**Hand-over after the visit: grasping research robot**

The buyer is a research contractor that lends complete robots to university teams writing grasping software. They want a stationary two-armed manipulation robot: torso, arms with hands, and a moving sensor head. It ships with one arm. The lab adds a second, identical arm later. They take eight robots a year. Code written on one must run on all, and teams swap spares themselves.

- Payload is 1.9 kg at the palm with the arm stretched level. Shoulder to palm is at least 900 mm, and the palm moves at 1.5 m/s.
- It works at tables 750 mm high and uses hand tools with 50 mm handles. The elbow must be able to swing clear while the hand stays put.
- People stand beside it. The arm must yield to a push, and forces and torques at the hand must be measured in all six directions.
- Emergency stop follows ISO 13850. One welded contact must not leave the arm live. After a stop or mains failure the arm may sink but not drop, and the hand keeps its grip.
- The head carries their sensors: stereo camera 157 × 47 × 36 mm, range camera 65 × 68 × 65 mm, colour camera 56 × 76 × 76 mm and two microphones, 1.1 kg together. It must be able to look past the hand from either side.
- The stand fits a floor patch 900 mm square and is stable before it is anchored. The whole robot weighs at most 150 kg.
- It runs from one 230 V socket at about 400 W in normal work. Commands come over CAN from their cabinet.
- The site is a dry indoor laboratory.
- Works cost is about 120,000 dollars each, with at most 5,000 dollars of tooling in total.

We are a small robot builder with an assembly hall, wiring benches, printers and general machining. Our suppliers cover castings, mouldings, gears, sheet metal, forgings, heat treatment, circuit boards and coating.

**Design reasoning**

**What the stretched arm asks**

I start with the arm level and straight. The palm sits 550 + 300 + 60 + 12 + 77 = 999 mm from the shoulder centre, so the payload alone asks 1.9 × 9.81 × 1.0 = 19 N m. I allow 1.1 kg for hand and force sensor (10 N m), 3.0 kg for forearm and wrist at about 0.7 m (21 N m) and 1.8 kg for the upper arm (7 N m). That makes about 57 N m at the shoulder. The same sum gives about 18 N m at the elbow and 4.2 N m at the wrist.

The elbow has to swing while the hand stays put, which takes seven axes.

The arm must also yield to a push, and this decides the drive. A 100:1 strain-wave reducer in each joint is compact, but it reflects (100/28)² = 13 times the motor inertia of a 28:1 drive and adds friction. I choose steel cables on drums, which have little friction and no backlash. They need room, regular inspection and a way to tension them.

Cables also let the motors sit inboard. The elbow motor lies behind the shoulder centre. Its stator and rotor alone, 0.57 kg at the elbow, would add 3 N m to the shoulder, and its 72 mm can is wider than the 63.5 mm arm tube.

**Two motors for one shoulder**

One motor size serves the four large joints, which helps cost and spares: 1.7 N m continuous, 2.1 N m peak at 6 A. At 28.2:1 and 95% efficiency one motor gives 46 N m, too little for 57. So two motors drive a cable differential. Turning together they pitch the arm with 91 N m; turning against each other they roll it with 54. With the elbow bent square to the side, the forearm lies 595 mm out, so pitch needs 42 N m and roll 21, which together use 42 + 21 × 1.68 = 77 of the 91.

The base yaw axis is level, so it lifts the arm too, with a single motor. It gets 42:1 and 68 N m. At 120°/s that motor turns at 88 rad/s and generates about 88 × 0.35 = 31 V, inside the 48 V supply. The elbow has 18:1 and 29 N m. Two small motors share wrist yaw and pitch through a second differential, with 5.5 N m. Wrist roll is a 14.9:1 gear pair with 0.85 N m.

The cable sizes follow from the peaks. At a shoulder motor, 2.1 N m on a 10 mm radius pulls 210 N. The next stage sees 210 × 88.7/28.8 = 647 N, a third of the roughly 1,950 N at which I expect a 1.8 mm cable to break.

Each cable pinion is split. A sleeve turns on the shaft's end, moved by a small self-locking worm, and winds the slack out of the circuit. An end screw then clamps it, so drive torque stays off the worm's teeth.

**Wires, and holding on without power**

A bus 4.2 mm across carries 48 V and CAN through the hollow joints, with a controller behind each arm motor. No joint may simply twist it. At base yaw three cables coil 5.25 turns in a 60 mm bore. At wrist yaw the four cores are bonded into a flat band that winds like a clock spring over 350°. Wrist roll has a slip ring.

The hand has three fingers, two of which spread. Each finger has one motor and two worms, one for the link and one for the tip. When the link meets the object, a clutch lets go and the tip closes on. The worm's lead angle is atan(0.5/8) = 3.6°, so the grip holds without power. Opposed links stand 81 mm apart inside their pads, enough for a 50 mm handle. Below the hand, a hub on four gauged spokes measures all six loads.

Brakes on the arm joints would add mass, so I left them out; the fall worked out below calls for them. On a stop, two contactors in series open the supply and the first lays 1.5 Ω across the motor bus. That draws 48/1.5 = 32 A, or 36 A if braking has raised the bus to 54 V, within the contactor's 40 A.

**A torso for two arms, and a stand that is its own ballast**

The torso is a wedge whose two faces look 50° either side of forward, so both arms can work in front. One arm plate design, turned over, serves both sides. A single lead hole would then lie 140 mm from where an identical arm needs it, so the plate has two. An arm locates on two 8 mm dowels, one in a hole and one in a slot 8.02 mm wide. Two round holes would need their spacing matched; the slot lets any arm fit any torso.

The stand is an 800 mm square steel plate, 12 mm thick, under a 194 mm column. Stand, torso and neck weigh about 106 kg and hold 106 × 9.81 × 0.36 = 374 N m about the line of two feet. The shoulder hangs almost over that line, so the arm contributes its 57 N m, or 113 at peak drive torque.

The neck has two pan-tilt pairs, so the head can lean out and look past the hand. I buy these drives. The lower tilt carries about 3.6 kg at 0.32 m, or 8 N m at 45°, against its 12.

**Making eight a year**

The tooling limit rules out moulds and dies. Plates are laser cut and then drilled or milled. Most drums and housings are turned and milled in aluminium 6061, with 7075 for harder-worked parts such as the fingers, wrist spools and sensor. The cable pinions' shafts and the tension worms are 42CrMo4. The shoulder's hoods and cheeks are sintered in nylon and painted; sixteen hoods a year would not repay a mould. Motors, bearings, cables, worm sets, supplies and cameras are bought.

Stand and torso frame go up first. Motors are built on the bench. The arm's base and shoulder follow, then elbow and forearm go on as one unit, then the wrist head and the hand; each cable drive is wound and tensioned. The finished arm is hoisted on and screwed from the open rear of the torso. The rear cover and the neck come last. Lids on the forearm and hatches at the shoulder reach the wrist's tensioners and the elbow's tension worm afterwards; the elbow's end screw takes a long driver through the bent elbow.

**Against the visit list**

The model that follows has neither the arm's brakes nor a place for the second 48 V supply; both hold up its release, as do the second arm's stop wiring, the costing and the elbow cables' life, all below.

- Payload: met by the joints on the roll axis, with 57 of 68 N m at base yaw, 57 of 91 at shoulder pitch, 18 of 29 at the elbow and 4.2 of 5.5 at the wrist. With the wrist bent square, its yaw and pitch can together ask 4.2 × 1.41 = 5.9 N m, which is over the continuous 5.5 and within the peak of 11; how long the motors can hold that is to be worked out. Held off axis, 1.9 kg may sit only 0.85/(1.9 × 9.81) = 46 mm out continuously. A pinch with straight fingertips holds less than a wrapped grip; whether either holds 1.9 kg must still be worked out from finger torque and pad friction.
- Reach: met, 999 mm against 900. Speed: met by calculation, 2.1 m/s at 120°/s against 1.5.
- 750 mm table: met, the shoulder is 400 mm above it. 50 mm handles: met, with 81 mm between the links. A free elbow: met, with seven axes where the hand's pose takes six.
- Yielding to a push, and six-axis sensing: to be tested.
- Emergency stop: one welded contactor is covered, because two stand in series and both are read back. With both coils on one contact pair, a shorted pendant lead would defeat the pendant, so each coil has its own pair in both buttons. The first pair lies on the 48 V side of its coil and the second on the return side, so a short between them blows the coils' fuse and both contactors open. If one pair is shorted in itself, the other still cuts the supply, and the read-back bars the next start. The neck's 24 V runs through two relays in series on the safety board, one on each pair. ISO 13850 is to be tested.
- Sinking, not dropping: missed at full stretch. The load drives 5.8 A through 1.5 Ω, which is 8.7 V or 25 rad/s at the motors, so the palm comes down at about 0.9 m/s, and faster when elbow and wrist fall with it, since they load the same resistor. If the first contactor welds, or its contact pair is shorted, the resistor stays off and the arm drops. A much lower resistance would overload the contactor. The drive of each of the six cable motors needs a spring-applied brake that grips when either stop channel opens or power fails, and can be released to free someone pinned. At a large motor it must hold 57/42 = 1.4 N m with enough over to stop a moving arm; space, leads and added weight are to be worked out, and the elbow's cannot sit behind its motor, which barely clears the shoulder's pinions.
- Grip without power: met for the closed fingers, which their worms lock. The spread has only spur and planetary gears, so its hold is to be tested.
- Sensors: met, the head's platform carries all five, 1.1 kg. View: met, with the lower pan turned 90° either way, the lower tilt leans the head 290 × sin 45° − 22 × cos 45° = 190 mm to that side, and the hand is about 120 mm across its knuckles.
- Floor patch: met, 800 mm of 900. Stability: met, at most 113 of 374 N m. Mass: met with one arm, about 136 kg of 150; a second brings 30 kg more and 166 in all, so I ask the buyer whether the 150 covers both.
- 230 V: met, one inlet feeds both supplies. CAN: met for the arm and hand; the neck's commands come in by the camera data's socket, so a CAN interface for its drives is to be worked out. 400 W: to be tested.
- Second arm: missed in part. Dowels, screws and lead hole are ready, but the 48 V supply is sized for one arm. The torso needs a second one, whose space and mains load are to be worked out. So is the second arm's stop wiring, since the first arm's contactors take both contact pairs in the buttons.
- Same code and spares on every robot: parts interchange. Joint angles come from motor encoders referenced against end stops, so repeatability between robots is to be tested.
- Works cost and tooling: not costed; both must be added up against the 120,000 and 5,000 dollars before release. The shared motor, the bought neck and the lack of moulds serve it.

The drive cables are wearing parts, some on drums only 15 times their thickness. The elbow's two long ones run at up to about 9.5° to their sheaves and are the first to inspect. Wire rope is usually kept to about 2°, so before release I must work out their life and whether they need a longer run to the sheaves. The arm has no seals beyond bearing shields and covers, so it stays in a dry room.

design.py (build123d, millimetres) builds the pieces and their assembly, and ends with product, the parts list, where each made piece names the folder of its shop programs. Its other words: bodies: what moves as one, the first standing still; joins: how the copies of a body hold; joints: a tree, each at 0 in the pose drawn; stops: copies that meet at the end of a range; loops: pins that close a linkage; couples: gears, screws, belts and cables; cables: drawn only; order: each copy with the way it comes from, and how far; show: about six seconds of the product at work; yearly: how many are made in a year; spec: the ratings, loads, sizes and flows of such a product; drives: what moves each axis; tools: tool points with their payload. Part 1 of 7:

FILE: design.py
"""Research robot, one-arm build: stand, wedge torso, seven-axis cable-driven arm, three-fingered hand, four-axis neck and sensor head."""
import math
from contextlib import contextmanager
from functools import cache
from typing import NamedTuple

from build123d import *


# ---------------------------------------------------------------- axes: angle as drawn, lower and upper limit
AXES = {
    "base yaw": (87, -150, 150), "shoulder pitch": (-29, -113, 113), "arm roll": (-6, -157, 157), "elbow": (91, -50, 180),
    "wrist yaw": (-87, -275, 75), "wrist pitch": (-79, -90, 90), "wrist roll": (103, -172, 172),
    "spread": (0, 0, 180), "finger": (104, 0, 140),
    "neck pan": (2, -150, 150), "neck tilt": (12, -30, 45), "head pan": (-39, -120, 120), "head tilt": (40, -20, 60),
}
ANGLE = {name: row[0] for name, row in AXES.items()}
SHOULDER_H, UPPER_L, FOREARM_L, ELBOW_OFFSET, TOOL_Z = 346, 550, 300, 45, 60

# ---------------------------------------------------------------- stand and torso
FOOT_H, FOOT_AT, ANCHOR_AT, FLOOR_W, PLATE_T = 30, 360, 290, 800, 12  # floor plate and feet
COLUMN_D, COLUMN_WALL = 194, 5
TORSO_Z0, TORSO_Z1, ARM_Z = 815, 1295, 1150
WEDGE, APEX_Y, FACE_W, NOSE_W = 50, -170, 310, 15  # each arm face looks WEDGE degrees off forward
ARM_S = 152  # base yaw axis, along the face from the apex
FRAME_H = TORSO_Z1 - TORSO_Z0 - 2 * PLATE_T
REAR_X, REAR_Y, REAR_FRONT, SHEET_T, BEND_R, CORNER_BAR = 150, 190, 32, 2, 3, 20  # rear
CORNER_AT = (REAR_X - SHEET_T - 4 - CORNER_BAR / 2, REAR_Y - SHEET_T - CORNER_BAR / 2)
SLOT_S, SLOT_W, SLOT_L, SLOT_PITCH = 286, 22, 50, 68
LAMP_AT, LAMP_D, LAMP_H, LAMP_HOLE_Z = (170, 72), 30, 86, TORSO_Z1 - 45
SUPPLY_48, SUPPLY_24 = (115, 240, 41), (97, 129, 30)
SUPPLY_48_AT, SUPPLY_24_AT = (-58, 1130), (62, 1180)
STOP_HOLE, STOP_ENTRY, PENDANT_AT, PENDANT = 20, 1.5, (900, 240), (76, 76, 60)
STOP_AT, INLET_AT, SOCKETS_AT, LOOM_AT = (62, 1030), (-70, 880), [(20, 880), (60, 880), (100, 880), (-20, 880)], (-60, 112)

# ---------------------------------------------------------------- arm base; z runs out along the base yaw axis, y toward the square end
BASE_R, BASE_TAIL, BASE_H, BASE_T, DECK_T = 140, 220, 160, 10, 6
DECK_POSTS = [(x * side, y) for x, y in ((120, 198), (124, 84)) for side in (1, -1)]
DRIVE_POSTS = [(x * side, y) for x, y in ((70, 184), (74, 110)) for side in (1, -1)]
POST_D, POST_L, DRIVE_POST_L = 14, 72, 63
DRIVE_Z = BASE_T + DRIVE_POST_L + PLATE_T
SPINDLE_BORE, SPINDLE_PILOT, HUB_D, HUB_TOP, YAW_BEARINGS = 60, 70, 124, 168, (DRIVE_Z - 4, 150)
BUS_HOLE, SAFETY_AT, SAFETY_SIZE, SAFETY_HOLES, STANDOFF_L, BOARD_T = (-70, -82), (-102, 20), (100, 60), (92, 52), 8, 1.6
SAFETY_PLUGS = {"supply": (-32, 22), "contactor": (-42, 0), "second contactor": (27, -4), "dump": (43, 10), "stop": (8, 24), "cabinet": (43, -8), "roll": (-33, -22), "arm": (-19, -22), "pitch": (-5, -22), "yaw": (9, -22)}
CONTACTORS_AT, CONTACTOR, RESISTORS_AT, RESISTOR = [(0, -108), (108, 142)], (50, 40, 46), [(-108, 150), (104, -8)], (16, 50, 16)
MOUNT_PINS, YAW_RIM_W, YAW_RIM_T, YAW_STOP_R, YAW_STOP_D = [(80, 50), (-80, 50)], 16, 18, 86, 19
BOARD_TOP = BASE_T + STANDOFF_L + BOARD_T

# ---------------------------------------------------------------- the bus and its service loops
BUS_D, SPUR_D, CORE_D, BUS_PITCH = 4.2, 1.4, 1.4, 4.6  # pitch: of cables side by side
GROMMET_D, GROMMET_Z, YAW_COIL_R, YAW_COIL_Z, YAW_COIL_TURNS, YAW_RISER_R = 20, 48, (26, 24), (59, 136), 5.25, 21  # in the yaw spindle; turns with the base yaw at 0
CLIP_D, CLIP_W, CLIP_T, CLIP_GAP, CLIP_SCREW_X, CLIP_END, CLIPS_Y, ARM_BUS_X = 4, 10, 1.2, 0.2, 10, 15, (41, 53), 6  # on the turret
PITCH_COIL_R, PITCH_COIL_Y, PITCH_COIL_TURNS = 46, (110, 130), 1.75  # under a shoulder cheek, between its posts; turns with the shoulder pitch at 0
CUP_BORE, CUP_WALL, CUP_EAR_R, CUP_MOUTH_L, BAND_Z, BAND_TURNS = 34, 1.2, 23, 16, -115, 3.6  # under the wrist shaft
BUS_HUB_D, BUS_HUB_BORE, BUS_HUB_SPIGOT = 14, 8, 6

# ---------------------------------------------------------------- cable drives: drum diameters under the cable
# All cables are 7x49 wire rope, whose wires are a 27th of it thick, and none runs on a drum less than 15 cables across.
FAST_CABLE, SLOW_CABLE, DIFF_CABLE = 1, 1.8, 2
FAST_PLUG, SLOW_PLUG, DIFF_PLUG, ANCHOR_LEAN = 2.2, 3.6, 4, 6  # pockets for the swaged ends
PINION_D, PINION_SHOULDER, FAST_LANE = 19, 15, 37  # the first stage's take-off walks either way from this lane; its anchors lie beyond
SPOOL_BIG, SPOOL_SMALL, SPOOL_STEP, INPUT_RIM, INPUT_RIM_W = 87.7, 27, 20, 181.6, 17  # 28.25:1
YAW_SPOOL_BIG, YAW_SPOOL_SMALL, YAW_SPOOL_STEP, YAW_RIM = 120, 36, 18, 260.6  # 42:1
SPOOL_BEARINGS, SPOOL_WALL = (1, 27), 5
YAW_SPOOL, YAW_MOTOR, YAW_KEY_HOLE = (-41, 150), (37, 145), 6
PITCH_SPOOL, PITCH_MOTOR = (75, -135.5), (-38, -135)
DIFF_RATIO, DIFF_STEPS, DIFF_GAP = 1.68, (42, 46, 50, 54), 0.15  # steps: cable radii on the roll pulley
TWIN = 2  # the elbow's cables and the wrist motors' are twins, side by side in one plug
ELBOW_FAST, ELBOW_CABLE, ELBOW_FAST_PLUG, ELBOW_PLUG = 0.8, 1, 2.6, 3
ELBOW_PINION, ELBOW_DRUM, ELBOW_NECK, ELBOW_RIM = 15, 50.5, 15.2, 89  # 18:1
ELBOW_FAST_LANE, ELBOW_LANE, ELBOW_ANCHORS, ELBOW_WAIST = 10, 26.1, 4.6, (41, -3, 3)  # the bus passes the spool in its waist, and opposite it the driver for the pinion's end screw
WRIST_FAST, WRIST_SLOW, WRIST_STRANDS, WRIST_CROSSING = 0.6, 0.6, 4, 1.4
WRIST_BUNDLE = 2 * WRIST_SLOW  # the second stage's four strands run abreast on the drums, and two on two in slits and adjusters
WRIST_FAST_PLUG, WRIST_SLOW_PLUG, WRIST_PLUG = 2.2, 3, 2.5
WRIST_PINION, WRIST_BIG, WRIST_SMALL, WRIST_DRUM, WRIST_LANES = 10.2, 30, 10.5, 37.4, (-84, -58)  # 9.7:1; 0.85 is left between the windings of spool and drum
WRIST_FAST_LANE, WRIST_BIG_Z, WRIST_BIG_ANCHORS, WRIST_SMALL_ANCHORS, DRUM_ANCHORS, DRUM_Z0 = 10.7, (0.8, 21), 8.2, 7.5, 5.4, -93
INNER_STEPS, OUTER_STEPS, WRIST_GAP = (15, 18), (24, 27), 0.15

# ---------------------------------------------------------------- motors; z = 0 is the mounting face, the pinion points to +z
CAN_D, CAN_L, CAN_WALL, CAN_PILOT, CAN_SCREWS_R, LEAD_R = 72, 46, 6, 28, 19.5, 27
LEAD_BEND_Z, LEAD_ENTRY_R = -51, 17.5  # the leads slope close along the bell into its windows: the elbow motor's swing past the shoulder's spools
STATOR_D, STACK_Z, ROTOR_D, BELL_FACE = 68, (-36, -10), 44, -40
PUCK_D, PUCK_H, PUCK_POCKET, PUCK_BOARD, PUCK_LEVELS = 35, 18, 35.4, 32, (2, 11)
PUCK_SLOT, PUCK_KEY, PUCK_KEY_Z, PUCK_WIRE_R, PUCK_PLUG_R, PUCK_WINDOW = 13, 2, 2.3, 19, 13.5, 12
CAP_THREAD, CAP_T, SPRING_T, MAGNET_T, MAGNET_GAP = 37, 4, 0.5, 2, 0.5  # gap: from a shaft's magnet to its controller's face
LARGE_PUCK_Z, ROLL_PUCK_Z = -50, -37
SLEEVE_Z, SLEEVE_L, SLEEVE_DRUM, SLEEVE_HEAD, WRIST_SLEEVE_Z, JOURNAL, WRIST_JOURNAL = 61, 15.4, 7.2, 23, 14, 10, 6
JOURNAL_L = SLEEVE_L - 0.4  # the sleeve stands proud, so the end washer clamps it
TENSION_TEETH = {JOURNAL: (0.5, 17, 0.5), WRIST_JOURNAL: (0.4, 13, 0)}  # on each journal: module, teeth, shift
TENSION_WORMS, TENSION_L, TENSION_KEY, TENSION_Z, TENSION_FACE = {JOURNAL: 6, WRIST_JOURNAL: 5.6}, 8, 2, 11.3, 4.2
END_WASHERS = {JOURNAL: (5, 15, 1.2), WRIST_JOURNAL: (3, 9, 0.8)}  # ISO 7093, on each journal's end: screw, outside, thickness

# ---------------------------------------------------------------- shoulder; the origin is the shoulder centre, y the pitch axis
TURRET_Z0, TURRET_Z1, RIB_TOP, SIDE_Y, SIDE_X = -180, -172, -153, 78, 85
SPOOL_WINDOW, HOOD_RIB_Y = (38, 106, 22, 60.5), (53.5, 58)  # window in the turret: its limits in x and y
CARRIER_X, CARRIER_Y, CARRIER_Z0, CARRIER_Z1, ROLL_BEARINGS = 40, 38, -44, 104, (-43, 94)
INPUT_BEARINGS, PITCH_BEARING, INPUT_END = (46, 68), 80, 76
ELBOW_MOTOR_Z, WEB_Z, ROLL_BORE, BUS_WINDOW_Z = -54, -46, 50, 50
CAGE_TOP, ROLLER_AT, ROLLER_D, ROLLER_L, SHEAVE_X, SHEAVE_D, SHEAVE_W = -19.5, (-14.5, 8.2), 14, 22, 9.7, 14, 5
ELBOW_LEAD_X, ELBOW_LEAD_D, LEAD_GROOVE = 19.5, 7, (38.4, 7, -49)  # the way of the elbow motor's lead; groove: floor, half width, end
IDLER_LANE = CAGE_TOP + 0.5 + ROLLER_L / 2
SHEAVE_Y, SHEAVE_Z = ROLLER_AT[1] + (ROLLER_D + ELBOW_FAST) / 2, IDLER_LANE + (SHEAVE_D + ELBOW_FAST) / 2
FORK_TOP, SPLITTER_X, SPLITTER_W, SPLITTER_H = SHEAVE_Z + 4.5, (13, 23.5), 14, 16
TENSION_WINDOW_Z = ELBOW_MOTOR_Z + SLEEVE_Z + TENSION_Z
COLLAR_D, COLLAR_TOP, LUG_TOP, ROLL_STOP_D, ROLL_STOP_Z = 90, CARRIER_Z1 + 4, 119, 14, 115.5
COVER_T, SKIRT_R, SKIRT_Z0, SKIRT_Z1, HOOD_R, HOOD_Y, SLOT_Y = 3, 143.5, -184, -150, 100, 78, 49
FACET = [(HOOD_R, -87), (SKIRT_R + 2, -144)]
BUMPER_D, BUMPER_H, BUMPER_S = 36, 16, 28
CHEEK_BAND = [(HOOD_Y, 96, -176), (104, 95, -176), (108, 92, -176)]  # y, radius of the round end, z of the rear
CHEEK_ROWS = [(108, 90, -175), (126, 87, -175), (146, 82, -175), (161, 75, -174), (168, 66, -171)]
CHEEK_TOP, PANEL_R, PANEL_Z = 168, 44, -158
COVER_POSTS = [(0, 28), (0, -72)]

# ---------------------------------------------------------------- upper arm and elbow
TUBE_D, TUBE_WALL, TUBE_Z0, TUBE_Z1, TUBE_SEAT, TUBE_LAP, BOND = 63.5, 2, 136, 452, 60, 30, 0.06
ELBOW_STOP_D, ELBOW_STOP_S = 14, 39
BLOCK_X, BLOCK_Y, BLOCK_TOP, ELBOW_SPOOL_Z = 36, 33, 480, 484
CHEEK_T, CHEEK_R, ELBOW_COVER_T = 8, 46, 1.5
YOKE_Y, YOKE_GAP, YOKE_R, YOKE_FOOT = 20.5, 20, 28, 62
YOKE_END, YOKE_END_R = (-ELBOW_OFFSET, YOKE_FOOT - 4), 27

# ---------------------------------------------------------------- forearm and wrist; the origin is the wrist centre
FOREARM_D, FOREARM_WALL, FOREARM_END = 88.9, 2, -31
FOREARM_BORE = FOREARM_D - 2 * FOREARM_WALL
MOTOR_FACE, BLOCK_SHOULDER, BLOCK_REAR, BELL_REAR = -150, -157, -197, -224.5
WRIST_MOTOR_Y, WRIST_SPOOL_X, WRIST_STATOR_D, BULGE_R = 23.5, 26, 44, 25
WRIST_BUS, BRIDGE_LEGS, BRIDGE_Z0, BRIDGE_Z1, BULKHEAD_Z0 = (27, 26), [(-25, 25), (25, -25)], -104, -94, -47
WINDOW_X, WINDOW_Z, LID_T, LID_ANGLE = 13, (-139, -49), 1.2, 30
BELL_PINS, WRIST_STOP_R, WRIST_STOP_TOP, TOOL_STOP_R, TOOL_STOP_ANGLE = [(39, -8.5), (-39, 8.5)], 33, -28, 42.2, 62
CROSS_Y0, CROSS_Y1, CROSS_X, CROSS_Z0, CROSS_Z1 = -19.4, 10.4, 12, -13, 12
STOP_ARM_W, STOP_ARM_TOP, STOP_LEG, FOREARM_SPLITTER = 10, -4, (28.5, 35.2), (28, 10, 12)
DOME_R, DOME_T, NEAR_EAR, FAR_EAR = 44, 2.2, (13, 21.3), (22, 32)
HEAD_Z0, HEAD_FLOOR, ROLL_BEARING_Z, ROLL_CAN_D = 46, 49, 51, 40
ROLL_MODULE, ROLL_TEETH, ROLL_PINION, ROLL_SHIFT = 0.4, 194, 13, 0.3  # 14.9:1
ROLL_OFFSET = ROLL_MODULE * (ROLL_TEETH + ROLL_PINION) / 2
SENSOR_T, SENSOR_HUB, SENSOR_BORE, SPOKE_W, SPOKE_H, SPOKE_FILLET, GAUGE_RADII = 12, 28, 47, 3, 3.5, 1.1, (15.8, 21.7)
SENSOR_BOARD_R, SENSOR_BOARD_ANGLE, SENSOR_BOARD_Z, SENSOR_PADS = (27.5, 42.5), 33, 65.2, (29.5, 0)
SLIP_RING_D, SLIP_RING_TOP, SLIP_ROTOR_D, SLIP_ROTOR_TOP = 14, 61, 5, 66

# ---------------------------------------------------------------- hand; z = 0 is its base
HAND_D, HAND_BORE, HAND_FLOOR, HAND_PUCK_R = 89, 85.4, 6, 24.85
FLANGE_THREAD, FLANGE_T, FLANGE_PILOT, LIP_D, LIP_Z, RING_D, RING_H, FLANGE_PIN_X, CONTACT_D = 92, 5, 70, 90.6, 7, 96, 11, 30, 9
HAND_DECK_Z0, HAND_DECK_Z1, SPREAD_X, HAND_PUCKS = 37, 49, 25, (45, 135, 225, 315)
KNUCKLE_W, KNUCKLE_Z0, KNUCKLE_Z1, KNUCKLE_SPINDLE = 24, 50, 71.5, 24.5
PIVOT_Y, PIVOT_Z, WORM_Z, WORM_TEETH, FINGER_MOTOR_Y = 50, 75, 62, 36, 31.5
FINGER_MODULE, FINGER_PINION, CLUTCH_TEETH, TIP_TEETH = 0.3, 18, 20, 15  # one pinion drives two worms: the link's through a clutch, and the tip's
WORM_X = FINGER_MODULE * (2 * FINGER_PINION + CLUTCH_TEETH + TIP_TEETH) / 4
FINGER_MOTOR_X = FINGER_MODULE * (FINGER_PINION + CLUTCH_TEETH) / 2 - WORM_X
MESH_Y, CLUTCH_Y, CLUTCH_SPRINGS, BUSH_Y, BUSH_D, BUSH_L = (32, 36.9), (34.1, 37.1), 1.3, (39.5, 56), 9.4, 3
MOTOR_SHAFT_D, MOTOR_SHAFT_FLAT = 3, 2.8
WHEEL_W, CRANK_R, CRANK_AT, COUPLER_X, COUPLER_T, COUPLER_W = 4, 5.4, 67, 1.1, 2, 4.2
LINK_L, LINK_W, LINK_SLOT, TIP_L, TIP_W, TIP_REST, PIN_D = 70, 16, 6.5, 56, 20, 40, 4
TIP_RATIO = CLUTCH_TEETH / TIP_TEETH - 1
PALM_Z0, PALM_Z1, PALM_SIZE, PAD_T = 72, 77, (76, 56), 2.5
HAND_MOTOR_D, FINGER_MOTOR_L, SPREAD_MOTOR_L, SPREAD_MOTOR_Z = 16, 36, 30, 45.5
SPREAD_TEETH, IDLER_TEETH, SPREAD_PINION, GEAR_Z0, GEAR_Z1 = 26, 18, 12, 31, 36  # module 1
IDLER_X = IDLER_TEETH / 2
IDLER_Y = math.sqrt(((SPREAD_TEETH + IDLER_TEETH) / 2) ** 2 - (SPREAD_X - IDLER_X) ** 2)
PINION_X = 2.5
PINION_Y = IDLER_Y + math.sqrt(((SPREAD_PINION + IDLER_TEETH) / 2) ** 2 - (IDLER_X - PINION_X) ** 2)

# ---------------------------------------------------------------- neck and head; the head looks along -y
NECK_Y, PAN_FLANGE, PAN_TOP = -20, 14, 22
HOUSING, TILT_Z = (130, 90, 100), 156
BARREL_X, SHAFT_X = (13, 62), 66
NECK_L, NECK_BLOCK, NECK_WEB_Y, NECK_WEB_T = 190, (72, 60, 40), -8, 12
NECK_BLOCK_Y = NECK_WEB_Y + NECK_BLOCK[1] / 2
HEAD_PAN, HEAD_PAN_DISC, HEAD_TILT_Z, HEAD_HUB_X = (84, 76, 52), 6, 42, 36
BRACKET_T, PLATFORM_Z, PLATFORM = 3, 120, (160, -76, 84)  # platform: width, front and rear edge
STEREO, STEREO_Y, STEREO_BASE = (157, 47, 36), -52, 120
RANGE_CAMERA, RANGE_Y = (65, 68, 65), -62
COLOUR_CAMERA, COLOUR_AT = (56, 76, 76), (-40, 14)
CAMERA_HUB, CAMERA_HUB_AT = (56, 70, 48), (40, 14)
MICROPHONE_AT, MAST_X, MAST_L, MAST_T = (72, 68), -38, 120, 6

# ---------------------------------------------------------------- standard parts
PITCH = {2: 0.4, 3: 0.5, 4: 0.7, 5: 0.8, 6: 1, 8: 1.25, 10: 1.5, 12: 1.75, 16: 2}
CLEARANCE = {2: 2.4, 3: 3.4, 4: 4.5, 5: 5.5, 6: 6.6, 8: 9, 10: 11}
CAP_HEAD = {2: (3.8, 1.5), 3: (5.5, 2.5), 4: (7, 3), 5: (8.5, 4), 6: (10, 5), 8: (13, 6), 10: (16, 8)}  # ISO 4762: head, key
BUTTON_HEAD = {3: (5.7, 1.65, 2), 4: (7.6, 2.2, 2.5), 5: (9.5, 2.75, 3)}  # ISO 7380: head, height, key
NUT = {3: (5.5, 2.4), 4: (7, 3.2), 6: (10, 5.2), 8: (13, 6.8), 12: (18, 10.8)}  # ISO 4032: across flats, height
WASHER_T, ADJUSTER_L, ADJUSTER_BORE = 2, {4: 6, 6: 16}, {4: 2.1, 6: 2.7}
STANDARD = {"cap": "ISO4762", "button": "ISO7380", "flat": "ISO10642", "set": "ISO4026"}
BEARINGS = {  # bore, outside, width
    "684": (4, 9, 4), "694": (4, 11, 4), "688": (8, 16, 5), "6800": (10, 19, 5), "6901": (12, 24, 6), "6802": (15, 24, 5),
    "6702": (15, 21, 4), "6705": (25, 32, 4), "6806": (30, 42, 7), "6808": (40, 52, 7), "6711": (55, 68, 7), "6816": (80, 100, 10),
}
LEAD_IN, BREAK, PRESS, SLIP, SNUG, STRETCH = 0.4, 0.3, 0.02, 0.05, 0.01, 0.3  # SNUG: interference on a bearing's outer ring; STRETCH: of a rubber ring
PIN_PLAY, PIN_RUN = 0.02, {3: 1, 5: 2, 8: 2}  # of a dowel in its slot: across, and by its diameter along
RING_PLAY, RING_FLOAT = 0.01, 0.3  # of a bearing's outer ring that slides into its seat: across and along
UP, DOWN, RIGHT, LEFT, BACK, FRONT = (0, 0, 1), (0, 0, -1), (1, 0, 0), (-1, 0, 0), (0, 1, 0), (0, -1, 0)
HERE = Location()
STANDING = (Align.CENTER, Align.CENTER, Align.MIN)


# ================================================================ features
class Bore(NamedTuple):
    """One line of a piece's hole table. The place is the mouth, its z points out of the metal."""
    kind: str  # drilled, tapped, reamed, seat, counterbore or countersink
    place: Location
    d: float
    depth: float
    through: bool = False


class Screws(NamedTuple):
    """A pattern of like screws. Each place is where a head bears, its z points away from the work."""
    head: str
    d: float
    length: float
    grip: float
    places: list
    sunk: float = 0
    washer: bool = False  # it lies on the place, and lifts the head

    def within(self, frame):
        return self._replace(places=[frame * p for p in self.places])


class Tread(NamedTuple):
    """A turned step that carries a cable close to its edge, which therefore gets no chamfer."""
    d: float
    end: float


class Slit(NamedTuple):
    """A sawn slit's floor, in the plane of its place: along y at x = floor, then round an arc of this radius through sweep degrees."""
    place: Location
    way: int
    width: float
    floor: float
    back: float
    ahead: float
    radius: float
    sweep: float


class PinSlot(NamedTuple):
    """A slot for a dowel. The place is the middle of its mouth; the slot runs along its x, and its z points out of the metal."""
    place: Location
    width: float
    run: float
    depth: float
    through: bool


HOLE_TABLE, TURNED, SLITS, PIN_SLOTS = [], [], [], []  # filled as a piece is built, as on its drawing


def at(x, y, z, way=UP):
    return Location(Plane((x, y, z), z_dir=way))


def polar(radius, angle):
    return radius * math.cos(math.radians(angle)), radius * math.sin(math.radians(angle))


def circle_of(count, radius, z, start=0, way=UP):
    return [at(*polar(radius, start + k * 360 / count), z, way) for k in range(count)]


def round_rim(radius, angles, z):
    return [at(*polar(radius, a), z, (*polar(1, a), 0)) for a in angles]


def corners(x, y):
    return [(x, y), (-x, y), (-x, -y), (x, -y)]


def lathe_solid(points):
    return Solid.revolve(Face(Wire.make_polygon([(r, 0, z) for r, z in points])), 360, Axis.Z)


def contour(start, steps, inside):
    """(radius, z) along steps of (diameter, z where it ends), or (diameter, z, end diameter) for a cone, with the outer corners broken."""
    points, z = [], start
    for k, (d, end, *cone) in enumerate(steps):
        first, last, way = d / 2, (cone[0] if cone else d) / 2, 1 if inside else -1
        before = steps[k - 1][-1 if len(steps[k - 1]) > 2 else 0] / 2 if k else first + way * 9
        after = steps[k + 1][0] / 2 if k + 1 < len(steps) else last + way * 9
        edge = BREAK if end - z > 3 * BREAK and d and not isinstance(steps[k], Tread) else 0
        points += [(first + way * edge, z), (first, z + edge)] if edge and (before - first) * way > edge + 0.1 else [(first, z)]
        points += [(last, end - edge), (last + way * edge, end)] if edge and (after - last) * way > edge + 0.1 else [(last, end)]
        z = end
    return [p for k, p in enumerate(points) if not k or p != points[k - 1]]


def blank(start, outside, bore=None):
    """Notes the outer and inner contour that the lathe leaves."""
    TURNED.append((contour(start, outside, False), contour(start, bore or [(0, outside[-1][1])], True)))
    return TURNED[-1]


def turn(start, outside, bore=None):
    """A body of revolution about z from its outer steps and its bore's."""
    outer, inner = blank(start, outside, bore)
    with BuildSketch(Plane.XZ) as section:
        Polygon(*outer, *inner[::-1], align=None)
    revolve(section.sketch, Axis.Z)


def cut(places, profile):
    with Locations(*places):
        add(lathe_solid(profile), mode=Mode.SUBTRACT)


def holes(kind, places, d, depth, through=True, over=0):
    """Plain holes; seats get a lead-in. over: how far the hole starts before its place, on a curved face."""
    HOLE_TABLE.extend(Bore(kind, p, d, depth, through) for p in places)
    mouth = [(d / 2 + LEAD_IN, 0), (d / 2, -LEAD_IN)] if kind == "seat" else [(d / 2, over)]
    cut(places, [(0, mouth[0][1]), *mouth, (d / 2, -depth), (0, -depth)])


def pin_slot(place, toward, d, depth, through=True):
    """A slot that points toward the round fit which locates the piece: its dowel only clocks the piece, whatever the distance between the two."""
    mouth = Plane(place.position, x_dir=toward.position - place.position, z_dir=Plane(place).z_dir)
    PIN_SLOTS.append(PinSlot(Location(mouth), d + PIN_PLAY, PIN_RUN[d], depth, through))
    with BuildSketch(mouth) as slot:
        SlotCenterToCenter(PIN_RUN[d], d + PIN_PLAY)
    extrude(slot.sketch, -depth, mode=Mode.SUBTRACT)


def tapped(places, d, depth, through=False, over=0):
    """Threads at their major diameter; a blind one has its core hole two pitches deeper."""
    if through:
        return holes("tapped", places, d, depth, over=over)
    HOLE_TABLE.extend(Bore("tapped", p, d, depth) for p in places)
    core, floor = d - PITCH[d], depth + 2 * PITCH[d]
    cut(places, [(0, over), (d / 2, over), (d / 2, -depth), (core / 2, -depth), (core / 2, -floor), (0, -floor - 0.3 * core)])


def countersink(places, mouth):
    HOLE_TABLE.extend(Bore("countersink", p, mouth, mouth / 2) for p in places)
    cut(places, [(0, 0), (mouth / 2, 0), (0, -mouth / 2)])


def clearance_for(screws, wall=None):
    """The holes that a pattern passes through, with countersinks or counterbores."""
    d, places = screws.d, screws.places
    holes("drilled", places, CLEARANCE[d], wall or screws.grip)
    if screws.head == "flat":
        countersink(places, 2.24 * d)
    if screws.sunk:
        holes("counterbore", [p * Pos(0, 0, screws.sunk) for p in places], CAP_HEAD[d][0] + (1 if d > 2 else 0.7), screws.sunk, False)


def threads_for(screws, wall=None):
    """The threads that a pattern ends in: through a wall, or blind and 1.5 pitches past the tips."""
    mouths = [p * Pos(0, 0, -screws.grip) for p in screws.places]
    tapped(mouths, screws.d, wall or screws.length - screws.grip + 1.5 * PITCH[screws.d] + 0.1, bool(wall))


def run_out(d, floor, radius):
    """A slit's floor runs out into a drum of d in an arc of this radius: floor, radius, and the arc's angle."""
    return floor, radius, math.degrees(math.acos((floor - radius) / (d / 2 + 0.05 - radius)))


def slit_floor(d, rope, plug):
    """The run-out of a plain anchor."""
    r = d / 2 + 0.05
    return run_out(d, (r - 0.55 * plug) * math.cos(math.radians(ANCHOR_LEAN)) - rope / 2, min(r / 2, 12))


def saw_slit(place, d, way, width, floor, radius, sweep):
    r = d / 2 + 0.05
    back, ahead = math.sqrt(r * r - floor * floor), polar(r - radius, sweep)[1]
    SLITS.append(Slit(place, way, round(width + 0.1, 1), floor, back, ahead, radius, sweep))
    arc = [(floor - radius + x, way * (ahead + y)) for x, y in (polar(radius, k * sweep / 2) for k in range(3))]
    with BuildSketch(Plane(place)) as slit:
        with BuildLine():
            Polyline(arc[2], (r + 1, arc[2][1] + way), (r + 1, -way * back), (floor, -way * back), arc[0])
            ThreePointArc(*arc)
        make_face()
    extrude(slit.sketch, SLITS[-1].width / 2, both=True, mode=Mode.SUBTRACT)


def blind(mouth, d, depth):
    """A drilled hole that ends in the drill's cone."""
    HOLE_TABLE.append(Bore("drilled", mouth, d, depth))
    cut([mouth], [(0, 0), (d / 2, 0), (d / 2, -depth), (0, -depth - 0.3 * d)])


def anchor(d, angle, z, way, rope, plug, frame=HERE, strands=1, wall=None):
    """A keyhole for a cable's end on a drum of d: a pocket for the swaged plug, and across it a slit that passes only the cable, which leaves
    counter-clockwise for way 1. The slit dips ahead of the pocket, so the pull draws the plug down; its floor runs out into the drum without an edge.
    In a thin wall the pocket is drilled through."""
    mouth = frame * round_rim(d / 2, (angle,), z)[0]
    holes("drilled", [mouth], plug, wall + 0.3) if wall and wall < 1.2 * plug else blind(mouth, plug, 0.8 * plug)
    saw_slit(frame * Pos(0, 0, z) * Rot(0, 0, angle + way * ANCHOR_LEAN), d, way, strands * rope, *slit_floor(d, rope, plug))


def block(x0, x1, y0, y1, z0, z1, radius=0, mode=Mode.ADD):
    """A box between limits, its upright edges rounded."""
    with BuildSketch(Plane.XY.offset(z0)) as outline:
        with Locations(((x0 + x1) / 2, (y0 + y1) / 2)):
            RectangleRounded(x1 - x0, y1 - y0, radius) if radius else Rectangle(x1 - x0, y1 - y0)
    extrude(outline.sketch, z1 - z0, mode=mode)


def rod(place, d, length, mode=Mode.ADD):
    with Locations(place):
        Cylinder(d / 2, length, align=STANDING, mode=mode)


def rounded(points):
    """A face through corners (x, y) or (x, y, radius)."""
    with BuildSketch() as outline:
        Polygon(*[p[:2] for p in points], align=None)
        for x, y, radius in (p for p in points if len(p) > 2):
            fillet(outline.vertices().sort_by_distance((x, y, 0))[0], radius)
    face = outline.sketch.face()
    return face if face.normal_at().Z > 0 else -face


def wrapped(a, ra, b, rb):
    """The face that a cord round two circles encloses."""
    line, spread = math.degrees(math.atan2(b[1] - a[1], b[0] - a[0])), math.degrees(math.acos((ra - rb) / math.dist(a, b)))
    on_a = [Vector(a) + Vector(polar(ra, line + k)) for k in (spread, 180, -spread)]
    on_b = [Vector(b) + Vector(polar(rb, line + k)) for k in (-spread, 0, spread)]
    return Face(Wire([Edge.make_three_point_arc(*on_a), Edge.make_line(on_a[2], on_b[0]), Edge.make_three_point_arc(*on_b), Edge.make_line(on_b[2], on_a[0])]))


def gear_face(module, teeth, shift=0.0):
    """Involute teeth of 20 degrees, the first on +x, with a tenth of a module of backlash."""
    pitch, pressure = module * teeth / 2, math.radians(20)
    base, tip, root = pitch * math.cos(pressure), pitch + module * (1 + shift), pitch - module * (1.25 - shift)
    involute = lambda angle: math.tan(angle) - angle
    half = lambda r: math.degrees((math.pi / 2 + 2 * shift * math.tan(pressure) - 0.1) / teeth + involute(pressure) - involute(math.acos(min(base / r, 1))))
    low, edges = max(base, root), []
    flank = (low, (low + tip) / 2, tip)
    for k in range(teeth):
        mid, step = k * 360 / teeth, 360 / teeth
        rise, fall = [polar(r, mid - half(r)) for r in flank], [polar(r, mid + half(r)) for r in flank[::-1]]
        gap = [fall[-1], *([polar(root, mid + half(low)), polar(root, mid + step - half(low))] if low > root else []), polar(low, mid + step - half(low))]
        edges += [Edge.make_three_point_arc(*rise), Edge.make_line(rise[-1], fall[0]), Edge.make_three_point_arc(*fall), *map(Edge.make_line, gap, gap[1:])]
    return Face(Wire(edges))


def teeth_on(module, teeth, z0, z1, shift=0.0):
    """Cuts the tooth gaps into a turned blank."""
    rim = Face(Wire.make_circle(module * (teeth / 2 + 3))) - gear_face(module, teeth, shift)
    extrude(Pos(0, 0, z0) * rim, z1 - z0, dir=UP, mode=Mode.SUBTRACT)


def meshed(phase, teeth, centre, other_teeth, other_centre):
    """The angle at which the other gear stands in mesh with one at phase."""
    line = math.degrees(math.atan2(other_centre[1] - centre[1], other_centre[0] - centre[0]))
    return line + 180 - 180 / other_teeth - (phase - line) * teeth / other_teeth


# ================================================================ frames of the links
def face_frame(side):
    """On an arm face: x along it away from the apex on the robot's right (side 1), y down, z outward."""
    return Pos(0, APEX_Y, ARM_Z) * Rot(0, 0, -side * WEDGE) * Location(Plane((0, 0, 0), x_dir=LEFT, z_dir=FRONT))


MOUNT = face_frame(1) * Pos(ARM_S, 0, 0)
YAW = MOUNT * Rot(0, 0, 90 + ANGLE["base yaw"])
TURRET = YAW * Pos(0, 0, SHOULDER_H)
CARRIER = TURRET * Rot(0, ANGLE["shoulder pitch"], 0)
UPPER = CARRIER * Rot(0, 0, ANGLE["arm roll"])
ELBOW = UPPER * Pos(ELBOW_OFFSET, 0, UPPER_L) * Rot(0, ANGLE["elbow"], 0)
TO_WRIST = Pos(-ELBOW_OFFSET, 0, FOREARM_L)
FOREARM = ELBOW * TO_WRIST
WRIST = FOREARM * Rot(0, 0, 180 + ANGLE["wrist yaw"])
WRIST_HEAD = WRIST * Rot(0, ANGLE["wrist pitch"], 0)
TOOL = WRIST_HEAD * Rot(0, 0, ANGLE["wrist roll"])
TO_HAND = Pos(0, 0, TOOL_Z + SENSOR_T)
HAND = TOOL * TO_HAND
NECK = Pos(0, NECK_Y, TORSO_Z1)
NECK_PAN = NECK * Rot(0, 0, ANGLE["neck pan"])
NECK_LINK = NECK_PAN * Pos(0, 0, TILT_Z) * Rot(ANGLE["neck tilt"], 0, 0)
NECK_TOP = Pos(0, NECK_BLOCK_Y, NECK_L)
HEAD_YAW = NECK_LINK * NECK_TOP * Pos(0, 0, HEAD_PAN[2] + HEAD_PAN_DISC) * Rot(0, 0, ANGLE["head pan"])
HEAD = HEAD_YAW * Pos(0, 0, HEAD_TILT_Z) * Rot(ANGLE["head tilt"], 0, 0)

SIDES = (HERE, Rot(0, 0, 180))  # the shoulder's two halves, and the wrist's two drives, are alike
ALONG_Y = Location(Plane((0, 0, 0), x_dir=RIGHT, z_dir=BACK))  # a turned piece's z laid along +y
ALONG_X = Location(Plane.YZ)
UPRIGHT = Location(Plane.XZ)  # a flat piece's y laid along z, its z along -y
SIDE_PLATE = Pos(0, SIDE_Y, 0) * UPRIGHT
DRIVE_PLATE = Pos(0, 0, DRIVE_Z)
YAW_DRIVE = Pos(*YAW_MOTOR, -PLATE_T) * Rot(0, 0, 180)
ELBOW_DRIVE = UPPER * Pos(0, 0, ELBOW_MOTOR_Z)
CONTACTORS = [Pos(*centre, BASE_T) * Rot(0, 0, 90 * k) for k, centre in enumerate(CONTACTORS_AT)]
SAFETY = Pos(*SAFETY_AT, BASE_T + STANDOFF_L) * Rot(0, 0, 90)
ARM_PLATES = [face_frame(1) * Pos(0, 0, -PLATE_T), face_frame(-1) * Rot(0, 180, 0)]
FACET_WAY = (Vector(FACET[1]) - Vector(FACET[0])).normalized()
BUMPER = at(FACET[0][0] + BUMPER_S * FACET_WAY.X, 0, FACET[0][1] + BUMPER_S * FACET_WAY.Y, (-FACET_WAY.Y, 0, FACET_WAY.X))
GROMMET = round_rim(43, (270,), GROMMET_Z)[0]
CLIPS = [*(side * Pos(0, CLIPS_Y[0], TURRET_Z1) * Rot(0, 0, 180) for side in SIDES), Pos(ARM_BUS_X, CLIPS_Y[1], TURRET_Z1)]
BAND_R = ((CUP_BORE - CORE_D) / 2 - SLIP, (BUS_HUB_D + CORE_D) / 2 + SLIP)  # the wrist's clock spring, at its outer and its inner end
BAND_ENTRY = math.degrees(math.atan2(*WRIST_BUS[::-1]) + math.acos(BAND_R[0] / math.hypot(*WRIST_BUS)))
BUS_HUB = Rot(0, 0, BAND_ENTRY + 360 * BAND_TURNS)
ROLL_MOTOR = Pos(0, ROLL_OFFSET, HEAD_Z0)
KNUCKLES = [Pos(SPREAD_X, 0, 0) * Rot(0, 0, -ANGLE["spread"]), Pos(-SPREAD_X, 0, 0) * Rot(0, 0, ANGLE["spread"]), Rot(0, 0, 180)]
TO_LINK = Pos(0, PIVOT_Y, PIVOT_Z) * Rot(ANGLE["finger"], 0, 0)
TO_TIP = Pos(0, LINK_L, 0) * Rot(TIP_REST + TIP_RATIO * ANGLE["finger"], 0, 0)
SPREAD_MOTOR = Pos(PINION_X, PINION_Y, SPREAD_MOTOR_Z) * Rot(180, 0, 0)


def on_face(side, s, depth):
    """Plan position of a point s along an arm face and depth behind it."""
    return tuple((face_frame(side) * Pos(side * s, 0, -depth)).position)[:2]


# ================================================================ screw patterns, each in the frame named; all go in with thread locker
# floor
FRAME_POINTS = [*(on_face(side, s, PLATE_T / 2) for side in (1, -1) for s in (60, 240)), (CORNER_AT[0], CORNER_AT[1]), (-CORNER_AT[0], CORNER_AT[1]), (0, APEX_Y + 11)]
COLUMN_SCREWS = Screws("cap", 10, 25, PLATE_T, circle_of(4, 68, TORSO_Z0 + PLATE_T, 45), washer=True)
BOTTOM_SCREWS = Screws("flat", 5, 25, PLATE_T, [at(x, y, TORSO_Z0, DOWN) for x, y in FRAME_POINTS])
TOP_SCREWS = Screws("flat", 5, 25, PLATE_T, [at(x, y, TORSO_Z1) for x, y in FRAME_POINTS])
EARTH = Pos(INLET_AT[0], 70, TORSO_Z0 + PLATE_T)
EARTH_SCREW = Screws("cap", 4, 8, 1.6, [EARTH * Pos(0, 0, 1.6)])
COVER_EARTH = Pos(-112, REAR_Y - SHEET_T, 850) * UPRIGHT
COVER_EARTH_SCREW = Screws("button", 4, 8, SHEET_T, [COVER_EARTH * at(0, 0, -SHEET_T, DOWN)])
REAR_SCREWS = Screws("button", 5, 12, SHEET_T, [at(side * CORNER_AT[0], REAR_Y, z, BACK) for side in (1, -1) for z in (TORSO_Z0 + 60, TORSO_Z1 - 60)])
SUPPLY_SCREWS = [Screws("button", 4, 6, SHEET_T, [at(x, REAR_Y, z + k * (size[1] / 2 - 25), BACK) for k in (1, -1)]) for (x, z), size in ((SUPPLY_48_AT, SUPPLY_48), (SUPPLY_24_AT, SUPPLY_24))]
STOP_SCREWS = Screws("button", 4, 8, SHEET_T, [at(STOP_AT[0] + k * 24, REAR_Y - SHEET_T, STOP_AT[1], FRONT) for k in (1, -1)])
INLET_SCREWS = Screws("button", 3, 8, 3 + SHEET_T, [at(INLET_AT[0] + k * 20, REAR_Y + 3, INLET_AT[1], BACK) for k in (1, -1)])
SOCKET_SCREWS = Screws("button", 3, 8, 3 + SHEET_T, [at(x, REAR_Y + 3, z + k * 15, BACK) for x, z in SOCKETS_AT for k in (1, -1)])
# arm plate
BLANK_SCREWS = Screws("button", 5, 12, SHEET_T, [at(s, y, -SHEET_T, DOWN) for s, y in ((150, -108), (40, 268), (250, 268))])
# arm base
MOUNT_SCREWS = Screws("cap", 10, 25, PLATE_T, [at(side * 80, y, -PLATE_T, DOWN) for side in (1, -1) for y in (-50, 150)], washer=True)
SPINDLE_SCREWS = Screws("cap", 6, 20, 11, circle_of(6, 54, BASE_T + 11))
POST_FOOT_SCREWS = Screws("flat", 5, 20, BASE_T, [at(x, y, 0, DOWN) for x, y in DECK_POSTS + DRIVE_POSTS])
DRIVE_SCREWS = Screws("flat", 5, 20, PLATE_T, [at(x, y, DRIVE_Z) for x, y in DRIVE_POSTS])
DECK_SCREWS = Screws("flat", 5, 16, DECK_T, [at(x, y, BASE_H) for x, y in DECK_POSTS])

WALL_SCREWS = [Screws("button", 3, 8, SHEET_T, [*round_rim(BASE_R, (270,), z), *(at(side * BASE_R, y, z, (side, 0, 0)) for side in (1, -1) for y in (30, 170))]) for z in (BASE_T / 2, BASE_H - DECK_T / 2)]
END_SCREWS = [Screws("button", 3, 8, SHEET_T, [at(x, BASE_TAIL, z, BACK) for x in (-95, 95)]) for z in (BASE_T / 2, BASE_H - DECK_T / 2)]
CAN_SOCKET_AT = (-60, 60)
CAN_SOCKET_SCREWS = Screws("button", 3, 8, 3 + SHEET_T, [at(CAN_SOCKET_AT[0], BASE_TAIL + 3, CAN_SOCKET_AT[1] + k * 15, BACK) for k in (1, -1)])
SAFETY_POINTS = [(SAFETY_AT[0] + y, SAFETY_AT[1] + x) for x, y in corners(SAFETY_HOLES[0] / 2, SAFETY_HOLES[1] / 2)]
SAFETY_SCREWS = Screws("cap", 3, 16, STANDOFF_L + BOARD_T, [at(x, y, BOARD_TOP) for x, y in SAFETY_POINTS])
CONTACTOR_SCREWS = Screws("cap", 4, 10, 3, [at(x, 0, 3) for x in (-31, 31)])
RESISTOR_SCREWS = Screws("button", 3, 8, 2, [at(k * 11, k * 20, 2) for k in (1, -1)])
YAW_STOP_SCREW = Screws("cap", 8, 16, 6, [at(-YAW_STOP_R, 0, DRIVE_Z + 1, DOWN)])
RETAINER_SCREWS = Screws("flat", 4, 12, 5, circle_of(4, 35, YAW_BEARINGS[1] + 15))
YAW_PULLEY_SCREWS = Screws("cap", 5, 12, 6, circle_of(6, 68.5, DRIVE_Z + 7))
TURRET_SCREWS = Screws("flat", 5, 16, 6, circle_of(6, 56, SHOULDER_H + TURRET_Z1))
# motor and spool
MOTOR_SCREWS = Screws("flat", 4, 20, PLATE_T, circle_of(4, CAN_SCREWS_R, PLATE_T, 45))
ELBOW_MOTOR_SCREWS = Screws("flat", 4, 16, WEB_Z - ELBOW_MOTOR_Z, circle_of(4, CAN_SCREWS_R, WEB_Z - ELBOW_MOTOR_Z, 45))
BELL_SCREWS = Screws("button", 3, 8, (CAN_D - STATOR_D) / 2, round_rim(CAN_D / 2, (90, 210, 330), BELL_FACE - 3))
AXLE_SCREW = Screws("cap", 5, 16, 5.5, [at(0, 0, -PLATE_T, DOWN)])
# turret
SIDE_SCREWS_Z = -163
SIDE_SCREWS = Screws("cap", 6, 25, PLATE_T, [at(x, SIDE_Y + PLATE_T, SIDE_SCREWS_Z, BACK) for x in (-79, 34, 52, 79)])
SIDE_PINS = [at(x, SIDE_Y + PLATE_T, SIDE_SCREWS_Z, BACK) for x in (-68, 68)]
HOOD_SCREWS = Screws("button", 3, 10, SKIRT_R - BASE_R, round_rim(SKIRT_R, (-40, 0, 40), (TURRET_Z0 + TURRET_Z1) / 2))
CLIP_GRIP = 2 * CLIP_T + CLIP_GAP
CLIP_SCREWS = Screws("button", 4, 8, CLIP_GRIP, [place * Pos(CLIP_SCREW_X, 0, CLIP_GRIP) for place in CLIPS])
COVER_POST_SCREWS = Screws("flat", 5, 20, PLATE_T, [at(x, SIDE_Y, z, FRONT) for x, z in COVER_POSTS])
PANEL_SCREWS = Screws("button", 5, 16, CHEEK_TOP - SIDE_Y - PLATE_T - POST_L, [at(x, CHEEK_TOP, z, BACK) for x, z in COVER_POSTS])
# trunnion, carrier and upper arm
TRUNNION_SCREWS = Screws("flat", 5, 14, 6, [at(x, y, CARRIER_Y + 6) for x, y in corners(25, 13)])
HATCH_SCREWS = Screws("button", 3, 6, ELBOW_COVER_T, [at(CARRIER_X + ELBOW_COVER_T, y, z, RIGHT) for y, z in corners(20, 28)])
COLLAR_SCREWS = Screws("flat", 4, 12, 7.5, round_rim(COLLAR_D / 2, (60, 180, 300), 87))
SOCKET_RING_SCREWS = Screws("flat", 4, 8, (TUBE_D - 55) / 2, round_rim(TUBE_D / 2, range(0, 360, 60), 128))
ROLL_STOP_SCREW = Screws("cap", 6, 8, 0, round_rim(TUBE_D / 2, (0,), ROLL_STOP_Z))
CAGE_SCREWS = Screws("cap", 3, 30, 25, circle_of(2, CAN_SCREWS_R, WEB_Z + 25, 90), CAGE_TOP - WEB_Z - 25)
CHEEK_Y = BLOCK_Y + CHEEK_T
CHEEK_SCREWS = Screws("flat", 4, 16, CHEEK_T, [at(side * x, CHEEK_Y, z, BACK) for side in (1, -1) for x, z in ((23, 459), (30, 470))])
ELBOW_AXLE_SCREW = Screws("flat", 6, 16, 5, [at(ELBOW_OFFSET, CHEEK_Y, UPPER_L, BACK)])
ELBOW_COVER_SCREWS = Screws("button", 3, 8, ELBOW_COVER_T, [at(x, CHEEK_Y + ELBOW_COVER_T, z, BACK) for x, z in ((0, 462), *((ELBOW_OFFSET + x, UPPER_L + z) for x, z in (polar(39, a) for a in range(-34, 147, 60))))])
ELBOW_PULLEY_SCREWS = Screws("flat", 4, 20, 12, circle_of(4, 21, YOKE_Y + 12, 45))
# forearm
CAP_Z = YOKE_FOOT - FOREARM_L
YOKE_SCREWS = Screws("flat", 5, 25, BELL_REAR - CAP_Z, [at(x, y, BELL_REAR) for x, y in corners(15, 15)])
TIE_SCREWS = Screws("cap", 4, 70, 61.5, [at(x, y, MOTOR_FACE - 13) for x, y in corners(33, 16)], 13)
BRIDGE_SCREWS = Screws("cap", 4, 60, 51, [at(x, y, BRIDGE_Z1 - 5) for x, y in BRIDGE_LEGS], 5)
CUP_SCREWS = Screws("button", 3, 8, 3, circle_of(2, CUP_EAR_R, BRIDGE_Z0 - 3, 135, DOWN))
FOREARM_SCREWS = [Screws("button", 3, 8, FOREARM_WALL + SLIP, round_rim(FOREARM_D / 2, (0, 120, 240), z)) for z in (MOTOR_FACE - 3.5, FOREARM_END - 8)]
LID_SCREWS = Screws("button", 3, 6, LID_T, [place for z in (WINDOW_Z[0] + 4, WINDOW_Z[1] - 4) for place in round_rim(FOREARM_D / 2 + LID_T, (66, 114), z)])
# wrist
DOME_SCREWS = Screws("flat", 3, 8, DOME_T, [at(x, CROSS_Y0 - DOME_T, 7, FRONT) for x in (-8, 8)])
NEAR_EAR_SCREWS = Screws("flat", 3, 10, HEAD_FLOOR - HEAD_Z0, [at(x, 18.3, HEAD_FLOOR) for x in (-16.5, 16.5)])
FAR_EAR_SCREWS = Screws("flat", 3, 10, HEAD_FLOOR - HEAD_Z0, [at(x, -28.3, HEAD_FLOOR) for x in (-18, 0, 18)])
ROLL_MOTOR_SCREWS = Screws("cap", 3, 16, 10, [at(x, ROLL_OFFSET + 6, HEAD_Z0 + 10) for x in (-10, 10)], 3.5)
ROLL_RETAINER_SCREWS = Screws("flat", 3, 8, 2.7, circle_of(3, 14, TOOL_Z + 0.5, 30))
SENSOR_SCREWS = Screws("cap", 4, 16, 6.5, circle_of(4, 32.5, TOOL_Z + 6.5, 45), 4.5)
# hand
HAND_SCREWS = Screws("flat", 4, 12, FLANGE_T - 2, circle_of(4, 9.5, FLANGE_T - 1, 45))
HAND_DECK_SCREWS = Screws("button", 3, 8, (HAND_D - HAND_BORE) / 2 + SLIP, round_rim(HAND_D / 2, (45, 135, 225, 315), 42))
PALM_SCREWS = Screws("cap", 3, 30, PALM_Z1 - 3.5 - HAND_DECK_Z1, [at(x, IDLER_Y, PALM_Z1 - 3.5) for x in (-IDLER_X, IDLER_X)], 3.5)
SPREAD_MOTOR_SCREWS = Screws("cap", 2, 8, 5, [at(PINION_X + x, PINION_Y, SPREAD_MOTOR_Z - 5, DOWN) for x in (-5.5, 5.5)], SPREAD_MOTOR_Z - 5 - HAND_DECK_Z0)
# neck
PAN_SCREWS = Screws("cap", 5, 16, 8, circle_of(4, 51, 8, 45), PAN_FLANGE - 8)
HOUSING_SCREWS = Screws("cap", 5, 16, 9, circle_of(4, 24, PAN_TOP + 9, 45))
PAN_THREADS = HOUSING_SCREWS._replace(length=15.3)  # right through the output's flange
TILT_SCREWS = Screws("cap", 4, 16, 6, [at(x, y, PAN_TOP + HOUSING[2] + 6) for x, y in corners(56, 39.5)])
WEB_FOOT_SCREWS = Screws("flat", 5, 25, NECK_WEB_T, [at(0, NECK_WEB_Y - NECK_WEB_T, z, FRONT) for z in (-6, 12)])
WEB_TOP_SCREWS = Screws("cap", 5, 25, NECK_WEB_T, [at(x, NECK_WEB_Y - NECK_WEB_T, NECK_L - 28, FRONT) for x in (-15, 15)])
STRUT_FOOT_SCREWS = Screws("button", 4, 10, BRACKET_T, [at(SHAFT_X + BRACKET_T, y, 0, RIGHT) for y in (-8, 8)])
STRUT_TOP_SCREWS = Screws("button", 4, 10, BRACKET_T, [at(NECK_BLOCK[0] / 2 + BRACKET_T, y, NECK_L - 14, RIGHT) for y in (8, 24)])
HEAD_PAN_SCREWS = Screws("cap", 4, 50, NECK_BLOCK[2], [at(x, NECK_BLOCK_Y + y, NECK_L - NECK_BLOCK[2], DOWN) for x, y in corners(25, 22)])
HEAD_TILT_SCREWS = Screws("cap", 4, 10, 5, [at(x, y, 5) for x, y in corners(14, 27)])
# head
BRACKET_SCREWS = Screws("button", 4, 10, BRACKET_T, [at(side * (HEAD_HUB_X + BRACKET_T), y, 0, (side, 0, 0)) for side in (1, -1) for y in (-8, 8)])
DECK_Z = PLATFORM_Z + BRACKET_T
PLATFORM_SCREWS = Screws("flat", 3, 6, BRACKET_T, [at(x, y, DECK_Z) for x in (-16, 16) for y in (0, 40)])
STEREO_SCREWS = Screws("button", 4, 8, BRACKET_T, [at(x, STEREO_Y, PLATFORM_Z, DOWN) for x in (-50, 50)])
RANGE_SCREWS = Screws("flat", 3, 8, BRACKET_T, [at(x, RANGE_Y, DECK_Z) for x in (-18, 18)])
COLOUR_SCREWS = Screws("button", 4, 8, BRACKET_T, [at(COLOUR_AT[0] - 14, COLOUR_AT[1] + y, PLATFORM_Z, DOWN) for y in (-24, 24)])
CAMERA_HUB_SCREWS = Screws("button", 4, 8, BRACKET_T, [at(CAMERA_HUB_AT[0] + 14, CAMERA_HUB_AT[1] + y, PLATFORM_Z, DOWN) for y in (-24, 24)])
MICROPHONE_SCREWS = Screws("button", 4, 8, BRACKET_T, [at(side * MICROPHONE_AT[0], MICROPHONE_AT[1], PLATFORM_Z, DOWN) for side in (1, -1)])
MAST_SCREWS = Screws("button", 4, 8, BRACKET_T, [at(MAST_X + x, PLATFORM[2] - 12, PLATFORM_Z, DOWN) for x in (-12, 12)])


# ================================================================ cable adjusters, each in its pulley's frame
ADJUSTER_SEATS = {4: (2, 4.2, 0.7), 6: (8, 10, 1.2)}  # its thread behind and ahead of the chord's middle, and the metal over it


class Adjuster(NamedTuple):
    """A hollow screw along a chord under a drum's tread. The cable comes down a wide arc and runs straight through it; its plug bears on the
    screw's rear end, so backing the screw out tensions the pair. The screw is strung on before the plug is swaged, and the cable drops in through a slit."""
    d: float
    drum: float
    leaves: float  # the angle at which the cable comes onto the tread
    z: float
    way: int
    rope: float
    strands: int = 1

    @property
    def chord(self):
        return self.drum / 2 - ADJUSTER_SEATS[self.d][2] - self.d / 2 - 0.1

    @property
    def run_out(self):
        return run_out(self.drum, self.chord - self.rope / 2, min(self.drum / 4, 30))

    @property
    def slit(self):
        return Pos(0, 0, self.z) * Rot(0, 0, self.leaves - self.way * self.run_out[2])

    def behind(self, distance):
        """A place on the screw's axis, whose z points to the rear."""
        return self.slit * at(self.chord, -self.way * distance, 0, (0, -self.way, 0))

    @property
    def rear_end(self):  # as fitted, with its tip clear of the tap's lead
        return ADJUSTER_L[self.d] - ADJUSTER_SEATS[self.d][1] + 1.6 * PITCH[self.d]

    @property
    def screw(self):
        return self.behind(self.rear_end)


def way_for(adjuster):
    """A drilled mouth for the plug and the forked driver, the thread, and the slit."""
    (rear, front, _), bore = ADJUSTER_SEATS[adjuster.d], adjuster.d + 0.2
    mouth = math.sqrt((adjuster.drum / 2) ** 2 - (adjuster.chord - bore / 2) ** 2)
    blind(adjuster.behind(mouth), bore, mouth - rear)
    tapped([adjuster.behind(rear)], adjuster.d, rear + front)
    saw_slit(adjuster.slit, adjuster.drum, adjuster.way, adjuster.strands * adjuster.rope, *adjuster.run_out)


DIFF_WRAP, INPUT_WRAP, WRIST_WRAPS, EAR_WRAP = 195, 135, (215, 100), 140  # degrees of cable on each pulley, as drawn; 25 or more are left at the stops
DIFF_WAYS, DIFF_LANE, WRIST_LANE, EAR_LANE = (1, 1, -1, -1), 2.4, 1.7, -0.45  # lanes: where the anchors lie across the treads
EAR_BEND_Z, EAR_BEND_R, EAR_NOTCH, EAR_THREAD, EAR_LANES = 9, 8, 4.4, (10, 22), (18.6, -27.6)  # thread: from and to, behind the bend's crown
EAR_HOLE_Z = EAR_BEND_Z + EAR_BEND_R + (4 - PITCH[4]) / 2


def roll_anchor(k):
    """Where the cable of the kth step ends on the roll pulley: the step's diameter, an angle and a height."""
    r = DIFF_STEPS[k]
    return 2 * r - DIFF_CABLE, 90 + 180 * k - DIFF_WRAP * DIFF_WAYS[k] - ANGLE["arm roll"], DIFF_LANE - r * DIFF_RATIO


def input_tread(r):
    return round(2 * r * DIFF_RATIO - DIFF_CABLE, 1)


def ear_crown(steps):
    """Where an ear's outer cable has bent in from the flank, and runs across the ear."""
    return steps[1] - WRIST_CROSSING / 2 - EAR_BEND_R


def ear_place(steps, y, distance):
    """On the axis of an ear's adjuster, behind the crown; z points to the rear."""
    return at(ear_crown(steps) - distance, y, EAR_HOLE_Z, LEFT)


# A cable is paid off the large drum when it is all wound on the small one, so its two anchors lie at opposite ends of their drums.
YAW_ADJUSTER = Adjuster(6, YAW_RIM, 165, DRIVE_Z + 5, 1, SLOW_CABLE)
INPUT_ADJUSTER = Adjuster(6, INPUT_RIM, 345, INPUT_END - 4, -1, SLOW_CABLE)
DIFF_ADJUSTERS = [Adjuster(6, input_tread(r), 90 + INPUT_WRAP, (r + next_r - DIFF_CABLE) / 2 + DIFF_GAP, -1, DIFF_CABLE) for r, next_r in zip(DIFF_STEPS, DIFF_STEPS[2:])]
ELBOW_ADJUSTER = Adjuster(4, ELBOW_RIM, 264, ELBOW_LANE + 3.4, -1, ELBOW_CABLE, TWIN)
DRUM_ADJUSTER, OUTER_ADJUSTER = (Adjuster(4, WRIST_DRUM, angle, z + DRUM_ANCHORS, -1, WRIST_BUNDLE) for angle, z in zip((190, 170), WRIST_LANES))


# ================================================================ stand
def make_floor_plate():
    with BuildPart() as plate:
        block(-FLOOR_W / 2, FLOOR_W / 2, -FLOOR_W / 2, FLOOR_W / 2, 0, PLATE_T, 50)
        rod(HERE, 60, PLATE_T, Mode.SUBTRACT)  # vents the column
        holes("drilled", [at(x, y, PLATE_T) for x, y in corners(ANCHOR_AT, ANCHOR_AT)], 18, PLATE_T)  # for floor anchors
        tapped([at(x, y, PLATE_T) for x, y in corners(FOOT_AT, FOOT_AT)], 12, PLATE_T, True)
    return plate.part


COLUMN_L = TORSO_Z0 - FOOT_H - 2 * PLATE_T
COLUMN_FLANGE = Pos(0, 0, TORSO_Z0 - PLATE_T)
